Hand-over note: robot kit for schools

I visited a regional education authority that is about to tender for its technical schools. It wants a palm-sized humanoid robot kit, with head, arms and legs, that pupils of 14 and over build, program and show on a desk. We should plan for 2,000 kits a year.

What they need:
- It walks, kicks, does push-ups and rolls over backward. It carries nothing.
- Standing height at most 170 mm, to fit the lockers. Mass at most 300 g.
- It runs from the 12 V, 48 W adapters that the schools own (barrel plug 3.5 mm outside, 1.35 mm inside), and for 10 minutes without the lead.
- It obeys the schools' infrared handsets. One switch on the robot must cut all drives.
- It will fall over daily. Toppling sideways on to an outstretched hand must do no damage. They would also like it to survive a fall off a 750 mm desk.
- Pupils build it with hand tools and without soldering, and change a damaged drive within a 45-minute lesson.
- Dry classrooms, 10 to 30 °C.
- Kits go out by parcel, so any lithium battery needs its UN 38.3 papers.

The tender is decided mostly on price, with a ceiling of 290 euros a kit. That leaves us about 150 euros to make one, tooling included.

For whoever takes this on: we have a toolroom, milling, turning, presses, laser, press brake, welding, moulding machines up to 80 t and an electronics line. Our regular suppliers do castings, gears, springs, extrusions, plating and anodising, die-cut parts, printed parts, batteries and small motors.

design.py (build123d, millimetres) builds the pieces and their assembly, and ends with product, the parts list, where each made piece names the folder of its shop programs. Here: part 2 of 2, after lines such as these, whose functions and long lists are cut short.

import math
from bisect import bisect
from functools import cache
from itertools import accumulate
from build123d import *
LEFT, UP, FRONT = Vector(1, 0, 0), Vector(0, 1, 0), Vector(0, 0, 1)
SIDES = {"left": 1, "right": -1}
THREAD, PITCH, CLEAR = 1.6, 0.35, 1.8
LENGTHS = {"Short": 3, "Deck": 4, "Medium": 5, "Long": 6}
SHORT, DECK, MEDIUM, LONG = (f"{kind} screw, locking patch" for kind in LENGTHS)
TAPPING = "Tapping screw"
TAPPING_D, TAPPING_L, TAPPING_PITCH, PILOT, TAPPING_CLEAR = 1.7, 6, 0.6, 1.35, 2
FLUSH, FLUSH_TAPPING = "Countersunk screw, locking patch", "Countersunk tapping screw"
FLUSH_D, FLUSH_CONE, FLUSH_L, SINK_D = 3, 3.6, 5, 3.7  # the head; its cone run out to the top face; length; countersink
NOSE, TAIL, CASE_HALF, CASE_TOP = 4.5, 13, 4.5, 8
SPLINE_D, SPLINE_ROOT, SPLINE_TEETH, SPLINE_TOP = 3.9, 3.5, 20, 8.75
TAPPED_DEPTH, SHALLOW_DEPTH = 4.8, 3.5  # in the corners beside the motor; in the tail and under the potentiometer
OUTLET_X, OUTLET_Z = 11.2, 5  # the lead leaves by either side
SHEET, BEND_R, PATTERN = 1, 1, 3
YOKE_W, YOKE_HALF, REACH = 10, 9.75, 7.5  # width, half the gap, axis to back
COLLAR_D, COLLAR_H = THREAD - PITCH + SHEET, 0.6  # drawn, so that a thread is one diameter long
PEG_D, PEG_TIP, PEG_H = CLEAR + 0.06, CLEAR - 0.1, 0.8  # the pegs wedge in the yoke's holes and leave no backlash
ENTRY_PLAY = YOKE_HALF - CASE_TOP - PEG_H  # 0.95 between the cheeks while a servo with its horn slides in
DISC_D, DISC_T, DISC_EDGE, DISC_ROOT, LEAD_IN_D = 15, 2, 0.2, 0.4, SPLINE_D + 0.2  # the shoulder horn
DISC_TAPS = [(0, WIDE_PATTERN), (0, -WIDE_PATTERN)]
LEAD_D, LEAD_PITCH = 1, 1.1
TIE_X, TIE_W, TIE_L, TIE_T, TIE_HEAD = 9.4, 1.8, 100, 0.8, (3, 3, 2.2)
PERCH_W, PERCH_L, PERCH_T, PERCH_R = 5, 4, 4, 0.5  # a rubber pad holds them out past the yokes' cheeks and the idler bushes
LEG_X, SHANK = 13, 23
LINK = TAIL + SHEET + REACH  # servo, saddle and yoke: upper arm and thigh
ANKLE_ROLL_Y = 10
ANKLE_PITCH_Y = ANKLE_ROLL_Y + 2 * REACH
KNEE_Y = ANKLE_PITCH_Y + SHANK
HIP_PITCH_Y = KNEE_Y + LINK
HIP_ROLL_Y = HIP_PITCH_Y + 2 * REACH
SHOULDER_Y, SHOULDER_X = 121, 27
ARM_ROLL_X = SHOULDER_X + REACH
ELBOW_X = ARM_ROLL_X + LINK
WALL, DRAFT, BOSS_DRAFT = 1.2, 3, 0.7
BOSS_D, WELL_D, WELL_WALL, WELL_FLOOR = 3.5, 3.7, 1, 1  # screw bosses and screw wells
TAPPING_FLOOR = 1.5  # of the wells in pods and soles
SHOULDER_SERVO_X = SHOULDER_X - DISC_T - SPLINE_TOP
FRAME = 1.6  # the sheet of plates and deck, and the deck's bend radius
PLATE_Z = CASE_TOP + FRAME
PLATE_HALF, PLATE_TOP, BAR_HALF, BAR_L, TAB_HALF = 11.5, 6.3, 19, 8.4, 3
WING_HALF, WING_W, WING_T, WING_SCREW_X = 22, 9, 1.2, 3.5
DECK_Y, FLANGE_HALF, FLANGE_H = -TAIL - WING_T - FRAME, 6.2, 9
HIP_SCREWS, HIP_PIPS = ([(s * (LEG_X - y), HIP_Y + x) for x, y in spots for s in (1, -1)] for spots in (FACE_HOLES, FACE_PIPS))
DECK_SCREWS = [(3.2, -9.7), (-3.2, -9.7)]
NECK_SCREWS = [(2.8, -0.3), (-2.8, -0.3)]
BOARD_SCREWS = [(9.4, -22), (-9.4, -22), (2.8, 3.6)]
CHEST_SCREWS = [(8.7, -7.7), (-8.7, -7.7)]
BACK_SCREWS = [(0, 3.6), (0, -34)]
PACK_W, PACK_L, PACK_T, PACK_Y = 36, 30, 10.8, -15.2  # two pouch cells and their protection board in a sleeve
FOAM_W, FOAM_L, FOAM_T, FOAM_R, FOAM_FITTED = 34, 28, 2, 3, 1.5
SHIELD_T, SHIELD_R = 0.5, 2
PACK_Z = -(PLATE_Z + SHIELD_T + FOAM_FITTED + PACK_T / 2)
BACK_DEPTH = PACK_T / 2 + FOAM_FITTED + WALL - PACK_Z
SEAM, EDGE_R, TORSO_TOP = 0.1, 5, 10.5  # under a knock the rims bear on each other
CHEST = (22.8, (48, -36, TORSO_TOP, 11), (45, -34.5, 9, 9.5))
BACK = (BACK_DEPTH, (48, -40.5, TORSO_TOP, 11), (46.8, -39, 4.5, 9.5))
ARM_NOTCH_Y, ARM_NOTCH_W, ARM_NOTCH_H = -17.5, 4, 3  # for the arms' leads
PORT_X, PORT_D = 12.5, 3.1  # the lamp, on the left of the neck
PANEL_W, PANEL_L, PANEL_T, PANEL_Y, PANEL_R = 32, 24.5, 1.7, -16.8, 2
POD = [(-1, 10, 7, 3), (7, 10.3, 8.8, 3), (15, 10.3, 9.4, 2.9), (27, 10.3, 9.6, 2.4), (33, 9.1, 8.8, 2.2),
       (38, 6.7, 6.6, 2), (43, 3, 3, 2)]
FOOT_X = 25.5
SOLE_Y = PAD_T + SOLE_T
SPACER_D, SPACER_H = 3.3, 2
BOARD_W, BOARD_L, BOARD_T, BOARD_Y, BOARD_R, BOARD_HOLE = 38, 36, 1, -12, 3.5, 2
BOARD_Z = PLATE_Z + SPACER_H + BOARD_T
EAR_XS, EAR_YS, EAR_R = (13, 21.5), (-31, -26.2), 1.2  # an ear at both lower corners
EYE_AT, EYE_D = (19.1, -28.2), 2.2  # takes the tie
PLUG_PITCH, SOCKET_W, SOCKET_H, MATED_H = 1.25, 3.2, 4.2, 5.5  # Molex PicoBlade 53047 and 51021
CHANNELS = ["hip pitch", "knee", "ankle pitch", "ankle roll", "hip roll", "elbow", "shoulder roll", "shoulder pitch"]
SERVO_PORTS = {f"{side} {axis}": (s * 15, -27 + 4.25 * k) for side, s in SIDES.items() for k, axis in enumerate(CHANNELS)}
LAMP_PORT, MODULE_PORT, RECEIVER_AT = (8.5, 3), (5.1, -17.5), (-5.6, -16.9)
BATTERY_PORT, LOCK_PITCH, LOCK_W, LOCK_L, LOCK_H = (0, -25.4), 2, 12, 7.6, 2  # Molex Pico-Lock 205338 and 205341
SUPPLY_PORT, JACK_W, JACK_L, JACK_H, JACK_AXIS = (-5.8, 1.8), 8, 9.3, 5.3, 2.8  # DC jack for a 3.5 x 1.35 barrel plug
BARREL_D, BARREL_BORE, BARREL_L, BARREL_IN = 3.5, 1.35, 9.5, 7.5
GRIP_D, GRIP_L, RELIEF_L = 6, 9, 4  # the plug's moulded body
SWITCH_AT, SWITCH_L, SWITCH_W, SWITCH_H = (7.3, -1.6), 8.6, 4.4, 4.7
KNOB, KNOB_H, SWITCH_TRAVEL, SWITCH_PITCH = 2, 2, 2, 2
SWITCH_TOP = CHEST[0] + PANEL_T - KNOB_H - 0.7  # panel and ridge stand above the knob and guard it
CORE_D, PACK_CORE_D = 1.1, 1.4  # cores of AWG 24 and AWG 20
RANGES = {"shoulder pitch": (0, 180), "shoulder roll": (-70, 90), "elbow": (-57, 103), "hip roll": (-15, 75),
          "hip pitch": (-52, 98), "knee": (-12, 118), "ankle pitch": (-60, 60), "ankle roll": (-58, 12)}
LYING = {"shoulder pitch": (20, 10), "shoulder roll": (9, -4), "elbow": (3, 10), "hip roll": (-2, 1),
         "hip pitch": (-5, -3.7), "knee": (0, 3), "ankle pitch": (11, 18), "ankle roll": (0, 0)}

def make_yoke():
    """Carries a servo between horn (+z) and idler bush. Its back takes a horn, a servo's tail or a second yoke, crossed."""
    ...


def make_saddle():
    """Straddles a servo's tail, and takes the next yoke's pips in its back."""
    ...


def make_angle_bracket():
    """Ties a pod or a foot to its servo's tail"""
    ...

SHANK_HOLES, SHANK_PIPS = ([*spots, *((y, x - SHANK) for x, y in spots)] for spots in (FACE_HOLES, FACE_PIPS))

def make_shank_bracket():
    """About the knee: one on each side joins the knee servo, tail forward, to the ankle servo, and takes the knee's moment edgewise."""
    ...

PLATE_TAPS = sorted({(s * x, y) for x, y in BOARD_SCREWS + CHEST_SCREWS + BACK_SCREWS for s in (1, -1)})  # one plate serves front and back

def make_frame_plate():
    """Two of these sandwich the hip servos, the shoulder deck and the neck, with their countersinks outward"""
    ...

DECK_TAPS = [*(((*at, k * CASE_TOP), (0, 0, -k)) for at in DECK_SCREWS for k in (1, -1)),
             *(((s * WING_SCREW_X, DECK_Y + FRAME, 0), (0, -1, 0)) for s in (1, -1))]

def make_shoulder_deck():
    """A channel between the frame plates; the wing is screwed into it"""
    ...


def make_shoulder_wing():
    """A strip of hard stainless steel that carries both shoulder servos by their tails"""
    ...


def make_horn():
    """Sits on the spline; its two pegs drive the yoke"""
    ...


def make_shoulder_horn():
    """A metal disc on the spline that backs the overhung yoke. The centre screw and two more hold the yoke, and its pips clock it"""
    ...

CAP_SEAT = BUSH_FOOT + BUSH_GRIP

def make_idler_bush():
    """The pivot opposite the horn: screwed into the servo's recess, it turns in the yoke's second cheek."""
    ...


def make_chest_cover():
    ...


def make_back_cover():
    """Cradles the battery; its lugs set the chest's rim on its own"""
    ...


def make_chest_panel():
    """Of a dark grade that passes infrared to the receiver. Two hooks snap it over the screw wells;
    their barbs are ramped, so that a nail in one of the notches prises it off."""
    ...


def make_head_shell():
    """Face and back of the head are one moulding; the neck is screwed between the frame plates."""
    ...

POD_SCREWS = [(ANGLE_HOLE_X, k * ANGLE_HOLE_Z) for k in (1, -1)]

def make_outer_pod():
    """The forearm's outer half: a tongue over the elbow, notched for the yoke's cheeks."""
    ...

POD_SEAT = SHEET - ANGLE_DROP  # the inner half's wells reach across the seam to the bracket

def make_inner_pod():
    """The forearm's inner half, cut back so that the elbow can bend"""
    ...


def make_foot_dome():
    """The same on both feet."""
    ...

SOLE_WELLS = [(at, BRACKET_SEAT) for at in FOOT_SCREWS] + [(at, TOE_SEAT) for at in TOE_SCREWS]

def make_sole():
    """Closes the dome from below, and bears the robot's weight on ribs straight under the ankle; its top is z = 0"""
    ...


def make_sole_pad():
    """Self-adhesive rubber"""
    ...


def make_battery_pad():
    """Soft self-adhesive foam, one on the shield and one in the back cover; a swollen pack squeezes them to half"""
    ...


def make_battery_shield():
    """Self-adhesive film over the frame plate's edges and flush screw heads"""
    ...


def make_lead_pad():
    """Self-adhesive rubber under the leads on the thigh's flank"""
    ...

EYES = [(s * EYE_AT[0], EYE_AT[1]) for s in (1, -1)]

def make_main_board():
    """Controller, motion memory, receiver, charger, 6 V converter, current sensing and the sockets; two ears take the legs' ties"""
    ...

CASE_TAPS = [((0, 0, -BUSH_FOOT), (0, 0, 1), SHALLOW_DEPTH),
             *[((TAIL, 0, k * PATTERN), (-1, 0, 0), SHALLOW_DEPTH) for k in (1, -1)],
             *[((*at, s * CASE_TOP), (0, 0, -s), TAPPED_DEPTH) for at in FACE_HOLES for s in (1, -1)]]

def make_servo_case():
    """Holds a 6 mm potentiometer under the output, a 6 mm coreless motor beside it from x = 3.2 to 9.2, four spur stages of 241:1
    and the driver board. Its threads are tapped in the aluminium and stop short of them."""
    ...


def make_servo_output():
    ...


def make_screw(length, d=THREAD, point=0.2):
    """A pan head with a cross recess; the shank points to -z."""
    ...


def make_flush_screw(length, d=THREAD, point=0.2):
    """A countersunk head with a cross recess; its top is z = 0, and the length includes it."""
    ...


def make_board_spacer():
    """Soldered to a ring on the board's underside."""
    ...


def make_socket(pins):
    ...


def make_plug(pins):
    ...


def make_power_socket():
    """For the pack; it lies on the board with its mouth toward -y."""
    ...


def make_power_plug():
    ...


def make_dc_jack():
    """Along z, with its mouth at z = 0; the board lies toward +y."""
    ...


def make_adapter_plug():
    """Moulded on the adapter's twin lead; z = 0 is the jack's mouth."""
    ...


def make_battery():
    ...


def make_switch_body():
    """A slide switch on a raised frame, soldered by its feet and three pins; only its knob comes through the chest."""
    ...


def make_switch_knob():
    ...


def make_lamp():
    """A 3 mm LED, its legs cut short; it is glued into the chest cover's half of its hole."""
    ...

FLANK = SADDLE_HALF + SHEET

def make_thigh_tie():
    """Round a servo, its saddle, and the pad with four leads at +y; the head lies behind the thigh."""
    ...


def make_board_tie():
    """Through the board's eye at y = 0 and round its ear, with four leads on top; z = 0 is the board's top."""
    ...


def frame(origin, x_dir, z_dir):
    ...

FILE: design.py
# Each axis: its name, the link that carries it, the link that it moves, a point on it and its direction.
AXES = []
for side, s in SIDES.items():
    for chain in ([("shoulder pitch", "shoulder", (s * SHOULDER_X, SHOULDER_Y), -LEFT),
                   ("shoulder roll", "upper arm", (s * ARM_ROLL_X, SHOULDER_Y), UP * s),
                   ("elbow", "forearm", (s * ELBOW_X, SHOULDER_Y), UP * s)],
                  [("hip roll", "hip", (s * LEG_X, HIP_ROLL_Y), FRONT * s),
                   ("hip pitch", "thigh", (s * LEG_X, HIP_PITCH_Y), -LEFT),
                   ("knee", "shank", (s * LEG_X, KNEE_Y), LEFT),
                   ("ankle pitch", "ankle", (s * LEG_X, ANKLE_PITCH_Y), -LEFT),
                   ("ankle roll", "foot", (s * LEG_X, ANKLE_ROLL_Y), FRONT * s)]):
        carriers = ["torso", *(f"{side} {link}" for _, link, _, _ in chain)]
        AXES += [(side, axis, on, f"{side} {link}", Vector(at), way) for (axis, link, at, way), on in zip(chain, carriers)]

POSE = {"torso": Pos(0, 0, BACK[0]) * Rot(0, 0, 180)}
for side, axis, on, link, at, way in AXES:
    POSE[link] = POSE[on] * Pos(at) * Location((0, 0, 0), way, LYING[axis][side == "right"]) * Pos(-at)
POSE["switch knob"] = POSE["torso"]


def point(link, at):
    return [round(v, 3) for v in (POSE[link] * Pos(Vector(at))).position]


def direction(link, way):
    return [round(v, 5) for v in (POSE[link] * Pos(Vector(way))).position - POSE[link].position]


# ---------------------------------------------------------------- copies, in the order of assembly

places, bodies, joins, drives, order = {}, {link: [] for link in POSE}, [], {}, []
TORSO = Pos(0, SHOULDER_Y)
AXIS_AT = {f"{side} {axis}": at for side, axis, _, _, at, _ in AXES}


def copy(piece, link, place):
    """Adds a copy of a piece to a link, and gives its name."""
    places.setdefault(piece, []).append(POSE[link] * place)
    bodies[link].append(f"{piece}-{len(places[piece])}")
    return bodies[link][-1]


def put(copies, link=None, way=None, travel=30):
    step = {"put": [copies] if isinstance(copies, str) else copies}
    return step | {"from": direction(link, way), "travel": travel} if link else step


def group(name, steps):
    order.append({"group": name, "steps": steps})
    return f"@{name}"


def screws(kind, link, base, spots, out):
    """A step that drives screws at spots of the frame base; out is the way that their heads face."""
    names = [copy(kind, link, base * Location(Plane(at, z_dir=out))) for at in spots]
    return put(names, link, (base * Pos(Vector(out))).position - base.position, 8)


def servo(joint, link, tail, horn_side, output_link, yoke_side, at=None, horn="Horn"):
    """A servo on link with its horn pushed on. Gives its frame and the steps that build it."""
    at = at or AXIS_AT[joint]
    case, turning = frame(at, tail, horn_side), frame(at, yoke_side, horn_side)
    drives[joint] = [copy("Servo case", link, case), copy("Servo output", output_link, turning)]
    return case, [put(drives[joint]), put(copy(horn, output_link, turning), output_link, horn_side, 5)]


def hang(unit, case, case_link, yoke, yoke_link, way):
    """Steps that bring a servo and a yoke together. way: 1 if the servo's side comes in, -1 if the yoke's."""
    axis, out = yoke.z_axis.direction, yoke.x_axis.direction
    path = [direction(yoke_link, axis * (-way * (PEG_H + ENTRY_PLAY / 2))), direction(yoke_link, out * (-way * 25))]
    return [{"put": [unit], "path": path},
            screws(MEDIUM, yoke_link, yoke, [(0, 0, YOKE_HALF + SHEET)], (0, 0, 1)),
            put(copy("Idler bush", case_link, case * Rot(180, 0, 0)), case_link, -axis, 6),
            screws(LONG, case_link, case, [(0, 0, -CAP_SEAT)], (0, 0, -1))]


ON_BACK = [(REACH - SHEET, 0, k * PATTERN) for k in (1, -1)]
ON_TAIL, ON_WING = ([(TAIL + sheet, 0, k * PATTERN) for k in (1, -1)] for sheet in (SHEET, WING_T))


def cross(link, roll, pitch):
    """Two yokes back to back: hip or ankle."""
    return group(link, [put(copy("Yoke", link, pitch)), put(copy("Yoke", link, roll), link, -roll.x_axis.direction, 10),
                        screws(SHORT, link, roll, ON_BACK, (-1, 0, 0))])


def limb(joint, link, tail, horn_side, output_link):
    """A servo, a saddle and the next yoke: upper arm or thigh. Gives the group and the frames of servo and yoke."""
    case, steps = servo(joint, link, tail, horn_side, output_link, -tail)
    yoke = frame(AXIS_AT[joint] + tail * LINK, -tail, horn_side)
    steps += [put(copy("Saddle", link, case), link, tail, 10), put(copy("Yoke", link, yoke), link, tail, 10),
              screws(MEDIUM, link, yoke, ON_BACK, (-1, 0, 0))]
    return group(link, steps), case, yoke


def end_servo(joint, link, tail, horn_side, output_link, yoke_side, bracket_side):
    """A servo with an angle bracket: forearm or foot."""
    case, steps = servo(joint, link, tail, horn_side, output_link, yoke_side)
    steps += [put(copy("Angle bracket", link, frame(AXIS_AT[joint], tail, bracket_side.cross(tail))), link, tail, 10),
              screws(DECK, link, case, ON_TAIL, (1, 0, 0))]
    return group(link, steps), case


def leg(side, s):
    """Builds a leg aside, from the hip down. Gives the group and the frame of its hip roll yoke."""
    hip, thigh, shank, ankle, foot = (f"{side} {link}" for link in ("hip", "thigh", "shank", "ankle", "foot"))
    out = LEFT * s
    hip_roll, hip_pitch = frame(AXIS_AT[f"{side} hip roll"], -UP, FRONT), frame(AXIS_AT[f"{side} hip pitch"], UP, -out)
    ankle_pitch, ankle_roll = frame(AXIS_AT[f"{side} ankle pitch"], -UP, -out), frame(AXIS_AT[f"{side} ankle roll"], UP, FRONT)
    steps = [put(cross(hip, hip_roll, hip_pitch))]
    unit, case, knee = limb(f"{side} hip pitch", thigh, -UP, -out, hip)
    steps += hang(unit, case, thigh, hip_pitch, hip, 1)

    knee_case, knee_steps = servo(f"{side} knee", shank, FRONT, -out, thigh, UP)
    ankle_case, ankle_steps = servo(f"{side} ankle pitch", shank, UP, -out, ankle, -UP)
    base = frame(AXIS_AT[f"{side} knee"], FRONT, -LEFT)
    shank_steps = [put(copy("Shank bracket", shank, base * Pos(0, 0, -CASE_TOP - SHEET))),
                   put(group(f"{side} knee servo", knee_steps), shank, -LEFT, 10), put(group(f"{side} ankle servo", ankle_steps), shank, -LEFT, 10),
                   put(copy("Shank bracket", shank, base * Pos(0, 0, CASE_TOP)), shank, -LEFT, 10)]
    shank_steps += [screws(MEDIUM, shank, base, [(*at, k * (CASE_TOP + SHEET)) for at in SHANK_HOLES], (0, 0, k)) for k in (1, -1)]
    steps += hang(group(shank, shank_steps), knee_case, shank, knee, thigh, 1)
    steps += hang(cross(ankle, ankle_roll, ankle_pitch), ankle_case, shank, ankle_pitch, ankle, -1)

    unit, case = end_servo(f"{side} ankle roll", foot, out, FRONT, ankle, UP, UP)
    steps += hang(unit, case, foot, ankle_roll, ankle, 1)
    base = frame((s * FOOT_X, SOLE_Y, 0), out, UP)
    sole, pad = copy("Sole", foot, base), copy("Sole pad", foot, base * Pos(0, 0, -SOLE_Y))
    band = AXIS_AT[f"{side} hip pitch"] - UP * TIE_X
    saddle = next(name for name in bodies[thigh] if name.startswith("Saddle"))
    perch = copy("Lead pad", thigh, frame(band - UP * (PERCH_L - TIE_W) / 2 + out * FLANK, UP, out))
    tie = copy("Thigh tie", thigh, frame(band, FRONT.cross(out), -FRONT))
    joins.extend([[pad, sole, "glue"], [perch, saddle, "glue"], [tie, drives[f"{side} hip pitch"][0], "tie"]])
    steps += [put(copy("Foot dome", foot, base), foot, out, 40), put(sole, foot, -UP, 10),
              screws(TAPPING, foot, base, [(*at, seat - TAPPING_FLOOR) for at, seat in SOLE_WELLS], (0, 0, -1)),
              put(pad, foot, -UP, 5), put(perch, thigh, out, 10), put(tie) | {"in_place": "tied"}]
    return group(f"{side} leg", steps), hip_roll


def arm(side, s):
    """Steps that build an arm outward from the shoulder's horn."""
    shoulder, upper, fore = (f"{side} {link}" for link in ("shoulder", "upper arm", "forearm"))
    out = LEFT * s
    roll = frame(AXIS_AT[f"{side} shoulder roll"], -out, -UP)
    steps = [put(copy("Yoke", shoulder, roll), shoulder, out, 10), screws(LONG, shoulder, roll, [(REACH - SHEET, 0, 0)], (-1, 0, 0)),
             screws(SHORT, shoulder, roll, [(REACH - SHEET, *at) for at in DISC_TAPS], (-1, 0, 0))]
    unit, case, elbow = limb(f"{side} shoulder roll", upper, out, -UP, shoulder)
    steps += hang(unit, case, upper, roll, shoulder, 1)
    unit, case = end_servo(f"{side} elbow", fore, out, -UP, upper, -out, FRONT)
    steps += hang(unit, case, fore, elbow, upper, 1)
    outer, inner = (frame(AXIS_AT[f"{side} elbow"], out, way) for way in (FRONT, -FRONT))
    return steps + [put(copy("Outer pod", fore, outer), fore, FRONT, 15), put(copy("Inner pod", fore, inner), fore, -FRONT, 15),
                    screws(TAPPING, fore, inner, [(*at, POD_SEAT + TAPPING_FLOOR) for at in POD_SCREWS], (0, 0, 1))]


def on_torso(kind, spots, z):
    """A step that drives screws into the torso from the front (z above 0) or the back."""
    return screws(kind, "torso", TORSO, [(*at, z) for at in spots], (0, 0, math.copysign(1, z)))


def skeleton():
    """Steps that build the torso's frame with its four servos and the head, and hang the limbs on it."""
    wing, sunk = TORSO * frame((0, DECK_Y + FRAME, 0), LEFT, UP), PLATE_Z - (SINK_D - FLUSH_CONE) / 2
    deck = [put(copy("Shoulder deck", "torso", TORSO)), put(copy("Shoulder wing", "torso", wing), "torso", UP, 15),
            screws(SHORT, "torso", wing, [(s * WING_SCREW_X, 0, WING_T) for s in (1, -1)], (0, 0, 1))]
    hips, cases = [], {}
    for side, s in SIDES.items():
        at = Vector(s * SHOULDER_SERVO_X, SHOULDER_Y)
        case, steps = servo(f"{side} shoulder pitch", "torso", -UP, LEFT * s, f"{side} shoulder", FRONT, at, "Shoulder horn")
        deck += [put(group(f"{side} shoulder servo", steps), "torso", UP, 15), screws(DECK, "torso", case, ON_WING, (1, 0, 0))]
        cases[side], steps = servo(f"{side} hip roll", "torso", UP, FRONT, f"{side} hip", -UP)
        hips.append(put(group(f"{side} hip servo", steps), "torso", FRONT, 20))
    halves = [copy("Head shell", "torso", TORSO * frame((0, 0, 0), UP, way)) for way in (-FRONT, FRONT)]
    head = group("head", [put(halves[0]), put(halves[1], "torso", FRONT, 10)])
    rear, front = (copy("Frame plate", "torso", TORSO * Rot(0, turn, 0) * Pos(0, 0, CASE_TOP)) for turn in (180, 0))
    steps = [put(rear), *hips, on_torso(FLUSH, HIP_SCREWS, -sunk),
             put(group("shoulders", deck), "torso", FRONT, 20), on_torso(FLUSH, DECK_SCREWS, -sunk),
             put(head, "torso", FRONT, 20), on_torso(FLUSH_TAPPING, NECK_SCREWS, -sunk),
             put(front, "torso", FRONT, 10), on_torso(FLUSH, HIP_SCREWS + DECK_SCREWS, sunk), on_torso(FLUSH_TAPPING, NECK_SCREWS, sunk)]
    for side, s in SIDES.items():
        unit, yoke = leg(side, s)
        steps += hang(unit, cases[side], "torso", yoke, f"{side} hip", -1) + arm(side, s)
    return steps


PORT_Y = TORSO_TOP - WALL - 1.45  # where the lamp begins, inside the covers
JACK_MOUTH = Vector(SUPPLY_PORT[0], SUPPLY_PORT[1] + JACK_L / 2, BOARD_Z + JACK_AXIS)


def electrics():
    """Steps that fit board, battery, plugs and lamp, close the torso and plug the adapter in."""
    top = TORSO * Pos(0, 0, BOARD_Z)
    board = copy("Main board", "torso", top * Pos(0, 0, -BOARD_T))
    ports = [*(("Servo", at, 180 * (at[0] < 0)) for at in SERVO_PORTS.values()), ("Lamp", LAMP_PORT, 0), ("Power", BATTERY_PORT, 0)]
    sockets, plugs = ([copy(f"{kind} {half}", "torso", top * Pos(*at) * Rot(0, 0, turn)) for kind, at, turn in ports] for half in ("socket", "plug"))
    ties = [copy("Board tie", "torso", top * Pos(*at)) for at in EYES]
    jack, adapter = (copy(piece, "torso", TORSO * frame(JACK_MOUTH, LEFT, UP)) for piece in ("DC jack", "Adapter plug"))
    soldered = [*sockets, jack, copy("Module socket", "torso", top * Pos(*MODULE_PORT))]
    switch = [copy("Switch body", "torso", top * Pos(*SWITCH_AT)),
              copy("Switch knob", "switch knob", top * Pos(*SWITCH_AT) * Pos(SWITCH_TRAVEL / 2, 0))]
    spacers = [copy("Board spacer", "torso", TORSO * Pos(*at, PLATE_Z)) for at in BOARD_SCREWS + CHEST_SCREWS]
    lamp = copy("Lamp", "torso", TORSO * frame((PORT_X, PORT_Y, 0), LEFT, UP))
    chest, panel = copy("Chest cover", "torso", TORSO), copy("Chest panel", "torso", TORSO * Pos(0, PANEL_Y, CHEST[0]))
    back = copy("Back cover", "torso", TORSO * Rot(0, 180, 0))
    shield = copy("Battery shield", "torso", TORSO * Pos(0, PACK_Y, -PLATE_Z - SHIELD_T))
    inner, outer = (copy("Battery pad", "torso", TORSO * Pos(0, PACK_Y, z)) for z in (-PLATE_Z - SHIELD_T - FOAM_T, WALL - BACK_DEPTH))
    # The plugs are held by a friction lock or a latch and come out by hand
    joins.extend([*([part, board, "solder"] for part in (*soldered, *spacers, switch[0])),
                  *([*pair, "press"] for pair in zip([*plugs, adapter], soldered)),
                  [panel, chest, "snap"], [lamp, chest, "glue"], *([tie, board, "tie"] for tie in ties),
                  [shield, "Frame plate-1", "glue"], [inner, shield, "glue"], [outer, back, "glue"]])
    unit = group("board", [put(board), put(spacers, "torso", -FRONT, 10), put(soldered, "torso", FRONT, 10), put(switch, "torso", FRONT, 15)])
    return [put(unit, "torso", FRONT, 20), on_torso(MEDIUM, BOARD_SCREWS, BOARD_Z), put(plugs[:-1], "torso", FRONT, 10),
            put(ties) | {"in_place": "tied"}, put(shield, "torso", -FRONT, 10), put(inner, "torso", -FRONT, 10),
            put(copy("Battery", "torso", TORSO * Pos(0, PACK_Y, PACK_Z)), "torso", -FRONT, 15),
            put(plugs[-1], "torso", -UP, 8), put(chest, "torso", FRONT, 30), on_torso(LONG, CHEST_SCREWS, BOARD_Z + WELL_FLOOR),
            put(panel, "torso", FRONT, 10), put(lamp, "torso", -FRONT, 30),
            put(group("back", [put(back), put(outer, "torso", FRONT, 30)]), "torso", -FRONT, 30),
            on_torso(SHORT, BACK_SCREWS, -PLATE_Z - WELL_FLOOR), put(adapter, "torso", UP, 15)]


# ---------------------------------------------------------------- leads

def lead(d, finish, route):
    """A cable through (link, point) or (link, point, heading); a heading that is left out follows the neighbours."""
    spots = [Vector(point(link, at)) for link, at, *_ in route]
    through = []
    for k, (link, _, *heading) in enumerate(route):
        way = Vector(direction(link, heading[0])) if heading else (spots[k + 1] - spots[k]).normalized() + (spots[k] - spots[k - 1]).normalized()
        through.append([link, list(spots[k]), [round(v, 3) for v in way.normalized()]])
    return {"d": d, "finish": finish, "through": through}


PLUG_Z, BEND = BOARD_Z + MATED_H, 3 * LEAD_D  # leads leave the plugs upward and turn under the chest
GUTTER_X = 20.1  # between the board's edge and the cover
LANES = [(-1, 1, 9.9), (1, 1, 9), (-1, -1, 7), (1, -1, 6.3)]  # a leg's leads in the ties: outer or inner, front or rear; x where each rises


def in_torso(*rows):
    """Points of a route whose y counts from the shoulder axis."""
    return [("torso", (x, SHOULDER_Y + y, z), *heading) for (x, y, z), *heading in rows]


def to_plug(riser, plug, radius=BEND):
    """The end of a route: up at riser, along under the chest and down into the plug."""
    run = Vector(plug) - Vector(riser)
    way = run.normalized()
    tops = [Vector(riser) + way * radius, Vector(plug) - way * radius][:1 + (run.length > 2 * radius + 0.3)]
    return in_torso(((*riser, PLUG_Z), FRONT), *(((at.X, at.Y, PLUG_Z + radius), way) for at in tops), ((*plug, PLUG_Z), -FRONT))


def servo_leads(side, s):
    """The eight three-core leads of one side, each from its servo to its plug. Those of the lower leg cross the knee at its axis. The leg's four
    stand in a loop beside the hip, outside all that folds: 41 to 44 mm of lead between two ties that are never more than 37 apart.
    The elbow's lead passes outside the fold; its slack for the arm's three joints hangs behind the shoulder"""
    shoulder, upper, fore, thigh, shank, ankle, foot = (
        f"{side} {link}" for link in ("shoulder", "upper arm", "forearm", "thigh", "shank", "ankle", "foot"))
    port = {axis: SERVO_PORTS[f"left {axis}"] for axis in CHANNELS}
    inner, outlet_y, mouth = LEG_X - OUTLET_Z, SHOULDER_Y - OUTLET_Z, CASE_HALF - 0.3

    def over_hip(axis, start=PERCH_L):
        """From start below the top of the thigh's pad, through both ties, to the plug."""
        across, ahead, riser = LANES[CHANNELS.index(axis)]
        x, top = LEG_X + FLANK + PERCH_T + LEAD_PITCH, HIP_PITCH_Y - TIE_X + TIE_W / 2
        ear, z = EAR_YS[0] + LEAD_PITCH + 0.1, BOARD_Z + LEAD_PITCH
        rise = PLUG_Z - z - ahead * LEAD_PITCH / 2
        middle = [(thigh, (x, top - start, 0), UP), (thigh, (x, top, 0), UP), (thigh, (30.5, 69, 8.5), (0.1, 0.3, 1)),
                  *in_torso(((EYE_AT[0] + TIE_W, ear, z), -LEFT), ((riser + rise, ear, z), -LEFT))]
        route = []
        for (link, at, way), spread in zip(middle, (1, 1, 1.6, 1, 1)):
            sideways = Vector(way).cross(FRONT).normalized()
            lane = sideways * across + sideways.cross(Vector(way)).normalized() * ahead
            route.append((link, Vector(at) + lane * (spread * LEAD_PITCH / 2), way))
        return route + to_plug((riser, ear + across * LEAD_PITCH / 2), port[axis])

    def from_gutter(axis):
        return to_plug((GUTTER_X - 0.4, port[axis][1] - 3.8), port[axis])

    def from_arm(axis, k):
        y = ARM_NOTCH_Y + k * (LEAD_D + 0.1) / 2
        return in_torso(((GUTTER_X + 3.4, y, 1.5), -LEFT), ((GUTTER_X, y, 4.9), FRONT)) + from_gutter(axis)

    legs = [[(thigh, (inner, HIP_PITCH_Y - OUTLET_X, mouth), (0.2, -0.6, 0.7)), (thigh, (12.5, 55.7, 6.6), LEFT), (thigh, (20, 56.1, 8.3), LEFT),
             (thigh, (26, 55, 3.4), (0.4, 0.3, -0.9)), *over_hip("hip pitch", TIE_W)],
            [(shank, (inner, KNEE_Y - mouth, OUTLET_X), -UP), (shank, (12.5, 39.2, 13), (1, 0, 0.3)), (shank, (20, 40.5, 14.2)),
             (shank, (26.5, 43.7, 11)), (shank, (28.5, 46.5, 3.5)), *over_hip("knee")],
            [(shank, (inner, ANKLE_PITCH_Y + OUTLET_X, mouth), FRONT), (shank, (12.3, 35.8, 8.5), LEFT), (shank, (21, 35.8, 8.5)),
             (shank, (26.2, 40.8, 7.3)), (shank, (27.5, 44, 4)), *over_hip("ankle pitch")],
            [(foot, (LEG_X + OUTLET_X, ANKLE_ROLL_Y - mouth, OUTLET_Z), -UP), (foot, (21, 2.8, OUTLET_Z), -LEFT), (foot, (11, 3.5, OUTLET_Z)),
             (foot, (5.5, 10, 8)), (ankle, (7, 20, 12.5)), (shank, (15, 32, 14.5)), (shank, (24.5, 39.8, 11.8)), (shank, (30.3, 43, 8)),
             (shank, (30.6, 45.2, 3.2)), *over_hip("ankle roll")]]
    arms = [[("torso", (LEG_X + mouth, HIP_ROLL_Y + OUTLET_X, OUTLET_Z), LEFT), ("torso", (GUTTER_X + 0.5, 97.8, 7.6), (0, 0.6, 0.7)), *from_gutter("hip roll")],
            [("torso", (SHOULDER_SERVO_X + OUTLET_Z, SHOULDER_Y - OUTLET_X, mouth), FRONT), *from_gutter("shoulder pitch")],
            [(upper, (ARM_ROLL_X + OUTLET_X, outlet_y, mouth), FRONT), (upper, (41.2, 113, 9.4)), (upper, (39, 108, 6.5)),
             (shoulder, (39, 104.5, -10)), (shoulder, (33, 111, -21), (-0.9, 0.4, 0.2)), *from_arm("shoulder roll", 1)],
            [(fore, (ELBOW_X + OUTLET_X, outlet_y, -mouth), -FRONT), (fore, (ELBOW_X + OUTLET_X, 112, -8.2), -UP),
             (upper, (57, 105, -5), (-1, 0, 0.2)), (shoulder, (31.5, 95, -27), (-1, 0.4, 0.1)), *from_arm("elbow", -1)]]

    def mirrored(route):
        return [(link, *((s * x, y, z) for x, y, z in rest)) for link, *rest in route]

    return [lead(LEAD_D, finish, mirrored(route)) for routes, finish in ((legs, "#d4ead8 plastic"), (arms, "#2c3432 plastic")) for route in routes]


def supply_leads():
    """The two cores of the adapter's twin lead and of the lamp, and the pack's two cores and thermistor wire."""
    leads, floor, edge = [], CORE_D / 2 - BACK[0], BOARD_Y + BOARD_L / 2 + 0.8
    tail = JACK_MOUTH + UP * (BARREL_L - BARREL_IN + GRIP_L + RELIEF_L)

    def from_pack(d, colour, way, x):
        bend, mouth, end = 3 * PACK_CORE_D, (BATTERY_PORT[1] - LOCK_L / 2 - 0.7, BOARD_Z + LOCK_H / 2), PACK_Y - PACK_L / 2
        y = end - bend - (PACK_CORE_D - d) * 2
        return lead(d, colour, in_torso(((x, end, PACK_Z), -UP), ((x, y, PACK_Z + bend), FRONT), ((x, y, mouth[1] - bend), FRONT),
                                        ((BATTERY_PORT[0] + way * LOCK_PITCH, *mouth), UP)))

    for k, colour in ((1, "#b02020 plastic"), (-1, "#101012 plastic")):
        d = k * CORE_D / 2
        leads.append(lead(CORE_D, "#101012 plastic", in_torso(
            ((-152, 36.5 + d, floor), LEFT), ((-110, 36 + d, floor), LEFT), ((-63, 33 + d, floor), (1, -0.08, 0)), ((-32, 31 + d, -9),),
            ((-14 + d / 2, 29 + d, 6),), ((tail.X + d, tail.Y, tail.Z), -UP))))
        leads.append(from_pack(PACK_CORE_D, colour, k * 1.5, k * (TAB_HALF + PACK_CORE_D)))
        x = PORT_X + k * PLUG_PITCH
        leads.append(lead(0.6, colour, in_torso(((x, PORT_Y - 1.25, 0.25), FRONT), ((x - 1, edge, BOARD_Z), FRONT))
                          + to_plug((x - 1, edge - 0.5), (LAMP_PORT[0] + k * PLUG_PITCH / 2, LAMP_PORT[1]), 2)))
    return [*leads, from_pack(0.7, "#e8e8e0 plastic", -0.5, -TAB_HALF - 2 * PACK_CORE_D)]


ROUTINE = [{"shoulder pitch": 150, "shoulder roll": 5, "elbow": 5, "hip roll": 3, "hip pitch": 80, "knee": 100, "ankle pitch": 20},
           {"shoulder pitch": 180, "shoulder roll": 70, "elbow": 35, "hip pitch": 95, "knee": 5, "ankle pitch": -35},
           {"shoulder pitch": (100, 160), "shoulder roll": 65, "elbow": 15, "hip pitch": (70, 20), "knee": (85, 15), "ankle pitch": (15, 5)},
           {"shoulder pitch": (160, 100), "hip pitch": (20, 70), "knee": (15, 85), "ankle pitch": (5, 15)},
           {"shoulder pitch": 110, "shoulder roll": -45, "elbow": 50, "hip roll": 45, "hip pitch": 40, "knee": 10, "ankle roll": -40},
           LYING]


def move(pose):
    pairs = {axis: angle if isinstance(angle, tuple) else (angle, angle) for axis, angle in pose.items()}
    return {"move": {f"{side} {axis}": pair[k] - LYING[axis][k] for axis, pair in pairs.items() for k, side in enumerate(SIDES)}, "seconds": 1}


def tapped(at, way, depth):
    return {"male": False, "d": THREAD, "pitch": PITCH, "from": list(at), "to": list(Vector(at) + Vector(way) * depth)}


def shank(d, pitch, length):
    """The thread of a countersunk screw, from under its head."""
    return {"male": True, "d": d, "pitch": pitch, "from": [0, 0, (d - FLUSH_CONE) / 2], "to": [0, 0, -length]}


if __name__ == "__main__":
    order += skeleton() + electrics()

    def copies(piece, shape):
        return [place * shape for place in places[piece]]

    assembly = Compound(children=[
        *copies("Frame plate", make_frame_plate()),  # Frame plate
        *copies("Shoulder deck", make_shoulder_deck()),  # Shoulder deck
        *copies("Shoulder wing", make_shoulder_wing()),  # Shoulder wing
        *copies("Yoke", make_yoke()),  # Yoke
        *copies("Saddle", make_saddle()),  # Saddle
        *copies("Angle bracket", make_angle_bracket()),  # Angle bracket
        *copies("Shank bracket", make_shank_bracket()),  # Shank bracket
        *copies("Servo case", make_servo_case()),  # Servo case
        *copies("Servo output", make_servo_output()),  # Servo output
        *copies("Horn", make_horn()),  # Horn
        *copies("Shoulder horn", make_shoulder_horn()),  # Shoulder horn
        *copies("Idler bush", make_idler_bush()),  # Idler bush
        *copies("Chest cover", make_chest_cover()),  # Chest cover
        *copies("Chest panel", make_chest_panel()),  # Chest panel
        *copies("Back cover", make_back_cover()),  # Back cover
        *copies("Head shell", make_head_shell()),  # Head shell
        *copies("Outer pod", make_outer_pod()),  # Outer pod
        *copies("Inner pod", make_inner_pod()),  # Inner pod
        *copies("Foot dome", make_foot_dome()),  # Foot dome
        *copies("Sole", make_sole()),  # Sole
        *copies("Sole pad", make_sole_pad()),  # Sole pad
        *copies("Main board", make_main_board()),  # Main board
        *copies("Board spacer", make_board_spacer()),  # Board spacer
        *copies("Servo socket", make_socket(3)),  # Servo socket
        *copies("Servo plug", make_plug(3)),  # Servo plug
        *copies("Power socket", make_power_socket()),  # Power socket
        *copies("Power plug", make_power_plug()),  # Power plug
        *copies("DC jack", make_dc_jack()),  # DC jack
        *copies("Adapter plug", make_adapter_plug()),  # Adapter plug
        *copies("Module socket", make_socket(8)),  # Module socket
        *copies("Lamp socket", make_socket(2)),  # Lamp socket
        *copies("Lamp plug", make_plug(2)),  # Lamp plug
        *copies("Switch body", make_switch_body()),  # Switch body
        *copies("Switch knob", make_switch_knob()),  # Switch knob
        *copies("Lamp", make_lamp()),  # Lamp
        *copies("Lead pad", make_lead_pad()),  # Lead pad
        *copies("Thigh tie", make_thigh_tie()),  # Thigh tie
        *copies("Board tie", make_board_tie()),  # Board tie
        *copies("Battery", make_battery()),  # Battery
        *copies("Battery pad", make_battery_pad()),  # Battery pad
        *copies("Battery shield", make_battery_shield()),  # Battery shield
        *copies(SHORT, make_screw(LENGTHS["Short"])),  # Short screw, locking patch
        *copies(DECK, make_screw(LENGTHS["Deck"])),  # Deck screw, locking patch
        *copies(MEDIUM, make_screw(LENGTHS["Medium"])),  # Medium screw, locking patch
        *copies(LONG, make_screw(LENGTHS["Long"])),  # Long screw, locking patch
        *copies(TAPPING, make_screw(TAPPING_L, TAPPING_D, 0.6)),  # Tapping screw
        *copies(FLUSH, make_flush_screw(FLUSH_L)),  # Countersunk screw, locking patch
        *copies(FLUSH_TAPPING, make_flush_screw(TAPPING_L, TAPPING_D, 0.6)),  # Countersunk tapping screw
    ])

    def made(name, material, finish, **more):
        return {name: {"folder": name.lower().replace(" ", "_"), "material": material, "finish": finish, **more}}

    def bracket(name, *taps):
        return made(name, "aluminium 5052-H32", "#c98a2c anodised aluminium", threads=[tapped(*tap) for tap in taps])

    def connector(name, part, pins, grams):
        return {name: {"bought": f"Molex PicoBlade {part}, {pins} pins, 1 A each", "material": "PA6", "finish": "#e8e2d0 plastic", "grams": grams}}

    # A leg rolls inward only when the other has made way.
    LEGS_APART = {f"{side} hip roll": {"after": {f"{other} hip roll": 20}} for side, other in zip(SIDES, reversed(SIDES))}
    BLACK = "#0c0c10 plastic"
    SERVO = "micro robot servo 4.8 to 6 V, 0.12 N m, 220 degrees, metal gears 241:1, hardened steel shaft, aluminium case, with potentiometer and driver"
    SWITCH = "slide switch SPDT 12 V 0.1 A, long legs"

    product = {
        "name": "BeRobot humanoid robot",
        "yearly": 2000,
        "pieces": {
            **bracket("Frame plate", *(((*at, 0), (0, 0, 1), FRAME) for at in PLATE_TAPS)),
            **bracket("Shoulder deck", *((*tap, FRAME) for tap in DECK_TAPS)),
            **made("Shoulder wing", "stainless spring steel 301", "stainless steel"),
            **made("Shoulder horn", "aluminium 6061-T6", "#17171c anodised aluminium",
                   threads=[tapped((*at, SPLINE_TOP), (0, 0, 1), DISC_T) for at in DISC_TAPS]),
            **bracket("Yoke", *(((REACH, k * PATTERN, 0), (-1, 0, 0), SHEET + COLLAR_H) for k in (1, -1))),
            **bracket("Saddle"), **bracket("Angle bracket"), **bracket("Shank bracket"),
            **made("Horn", "PA6-GF30", BLACK), **made("Idler bush", "acetal (POM)", BLACK),
            **made("Chest cover", "ABS", BLACK), **made("Back cover", "ABS", BLACK), **made("Head shell", "ABS", BLACK),
            **made("Outer pod", "ABS", BLACK), **made("Inner pod", "ABS", BLACK),
            **made("Foot dome", "ABS", BLACK), **made("Sole", "ABS", BLACK),
            **made("Chest panel", "PC", "#2b2b2c plastic"),
            **made("Sole pad", "rubber", "black rubber"), **made("Lead pad", "rubber", "black rubber"), **made("Battery pad", "foam", "dark grey foam"),
            **made("Battery shield", "PC", BLACK), **made("Main board", "FR4", "green"),
            "Servo case": {"bought": SERVO, "material": "aluminium 6061-T6", "finish": "#17171c anodised aluminium", "grams": 7.8,
                           "threads": [tapped(*tap) for tap in CASE_TAPS]},
            "Servo output": {"bought": SERVO, "material": "hardened steel 42CrMo4", "finish": "blackened steel", "grams": 0.5,
                             "threads": [tapped((0, 0, SPLINE_TOP), (0, 0, -1), TAPPED_DEPTH)]},
            **connector("Servo socket", "socket 53047", 3, 0.08), **connector("Servo plug", "plug 51021", 3, 0.06),
            **connector("Module socket", "socket 53047", 8, 0.2),
            **{f"Power {half}": {"bought": f"Molex Pico-Lock 2.0 {half} {number}, 4 pins, 6.5 A", "material": "PA6", "finish": BLACK, "grams": 0.25}
               for half, number in (("socket", 205338), ("plug", 205341))},
            "DC jack": {"bought": "DC jack 3.9 x 1.35, 18 V 5 A, Wuerth 694103107102", "material": "PA6", "finish": BLACK, "grams": 0.8},
            "Adapter plug": {"bought": "DC barrel plug 3.5 x 1.35, moulded on the lead of a 12 V 4 A adapter", "material": "PVC", "finish": BLACK, "grams": 1.2},
            **connector("Lamp socket", "socket 53047", 2, 0.06), **connector("Lamp plug", "plug 51021", 2, 0.04),
            "Switch body": {"bought": SWITCH, "material": "steel DC01", "finish": "nickel", "grams": 0.5},
            "Switch knob": {"bought": SWITCH, "material": "acetal (POM)", "finish": BLACK, "grams": 0.05},
            "Lamp": {"bought": "LED 3 mm red 2 V 5 mA", "material": "acrylic", "finish": "#b01838 plastic", "grams": 0.1},
            **{name: {"bought": f"nylon cable tie {TIE_W} x {TIE_L}", "material": "PA6", "finish": BLACK, "flexible": True, "grams": grams}
               for name, grams in (("Thigh tie", 0.1), ("Board tie", 0.05))},
            "Battery": {"bought": "LiPo battery pack 2S 7.4 V 0.4 Ah 25 C, with 10 A protection and balancing circuit and 10k thermistor",
                        "material": "aluminium 1050-H14", "finish": "#1f4b8a plastic", "grams": 26},
            "Board spacer": {"bought": f"solder-on spacer {SPACER_D} x {CLEAR} x {SPACER_H}, tinned brass", "material": "brass C360", "finish": "tin", "grams": 0.1},
            **{name: {"bought": f"ISO7045 M{THREAD}x{length}", "finish": "blackened steel" if name == LONG else "zinc steel"}
               for name, length in zip((SHORT, DECK, MEDIUM, LONG), LENGTHS.values())},
            TAPPING: {"bought": f"TAPPING {TAPPING_D}x{TAPPING_L}", "finish": "blackened steel"},
            FLUSH: {"bought": f"countersunk cross-recess screw ISO 7046 M{THREAD} x {FLUSH_L}", "material": "cold-heading steel C10C",
                    "finish": "zinc steel", "grams": 0.08, "threads": [shank(THREAD, PITCH, FLUSH_L)]},
            FLUSH_TAPPING: {"bought": f"countersunk cross-recess tapping screw for plastics {TAPPING_D} x {TAPPING_L}", "material": "cold-heading steel C10C",
                            "finish": "blackened steel", "grams": 0.1, "threads": [shank(TAPPING_D, -TAPPING_PITCH, TAPPING_L)]},
        },
        "bodies": bodies,
        "joins": joins,
        "joints": [
            *({"name": f"{side} {axis}", "type": "hinge", "on": on, "moves": link, "at": point(on, at), "axis": direction(on, way),
               "range": [end - LYING[axis][side == "right"] for end in RANGES[axis]], **LEGS_APART.get(f"{side} {axis}", {})}
              for side, axis, on, link, at, way in AXES),
            {"name": "power", "type": "slide", "on": "torso", "moves": "switch knob", "axis": direction("torso", LEFT),
             "at": point("torso", (SWITCH_AT[0], SHOULDER_Y + SWITCH_AT[1], SWITCH_TOP)), "range": [-SWITCH_TRAVEL, 0],
             "holds_by": ["Switch body-1", "Switch knob-1"]},
        ],
        "drives": [{"joint": joint, "by": pair, "rated": 0.05, "peak": 0.12, "speed": 500} for joint, pair in drives.items()],
        # The pods have no gripper and no rated load; 20 g is an estimate.
        "tools": [{"on": f"Outer pod-{k}", "at": point(f"{side} forearm", (s * (ELBOW_X + POD[-1][0]), SHOULDER_Y, 0)), "payload_kg": 0.02}
                  for k, (side, s) in enumerate(SIDES.items(), 1)],
        "balances": True,
        # Supply, 6.6 to 12 V: the 12 V 4 A adapter by its plug to jack J17 (5 A), fuse F1 and ideal diode Q2; or the 7.4 V pack (10 A) by two AWG 20 cores
        #   to J18 (6.5 A), fuse F2 and Q1, which the adapter holds off. With all servos stalled the adapter gives 3.6 A, or the pack 6 A.
        # Charging, 8.4 V, 0.2 A: charger U6 from the adapter, switched on or off, in 2.5 h; the pack's thermistor reaches it by a third core.
        # Servo rail, 6 V, 8 A: converter U5, for 2.7 A at rated torque and, for seconds, 6.4 A with all stalled.
        #   A polyfuse for each limb (F3 to F6) guards its plugs and leads against a short to the frame. A short between a servo's cores runs through
        #   its shunt: the controller shuts U5 off at the first reading over 1 A, within 2 ms, and leaves it off until it is switched on again.
        # Stall cut-out: each servo returns through a shunt of its own (R21 to R36, 0.22 ohm, pulse-proof: 37 mV at rated torque, 88 mV stalled), which converters
        #   U8 and U9 read 500 times a second. The controller sums each servo's heat above its rated 0.17 A. At 2 J (1 s of stall, 20 K in the winding)
        #   it stops that servo's pulse, which leaves it limp, and flashes the lamp; if the current goes on for 0.2 s, or the watchdog fires, U5 is shut off.
        # Logic rail, 3.3 V, 0.05 A: regulator U2, from the supply through the chest switch, for controller, motion memory, U8, U9, receiver and module port J19.
        # Stop: only the controller's pin enables U5, so the chest switch cuts all drives.
        # Low-voltage cut-off: the controller reads the supply by a divider, and under 6.6 V shuts U5 off and sleeps; the pack's protection opens at 5.6 V.
        # Motors and potentiometers: each on the driver inside its servo (0.4 A at stall), by one three-core lead (pulse, rail, ground)
        #   to J1-J8 on the left and J9-J16 on the right, in the order of CHANNELS. There are no brakes.
        # Sensors: the infrared receiver, on the board under the panel, and the sixteen shunts.
        # Lamp: 4 mA from the controller, by two cores to D3.
        "cables": [*servo_leads("left", 1), *servo_leads("right", -1), *supply_leads()],
        "order": order,
        "show": [{"light": True, "seconds": 0.3}, *map(move, ROUTINE)],
        "spec": {"grams": 270, "volts": 12, "watts": 48},  # the mass is an estimate; the watts are the adapter's rating
    }
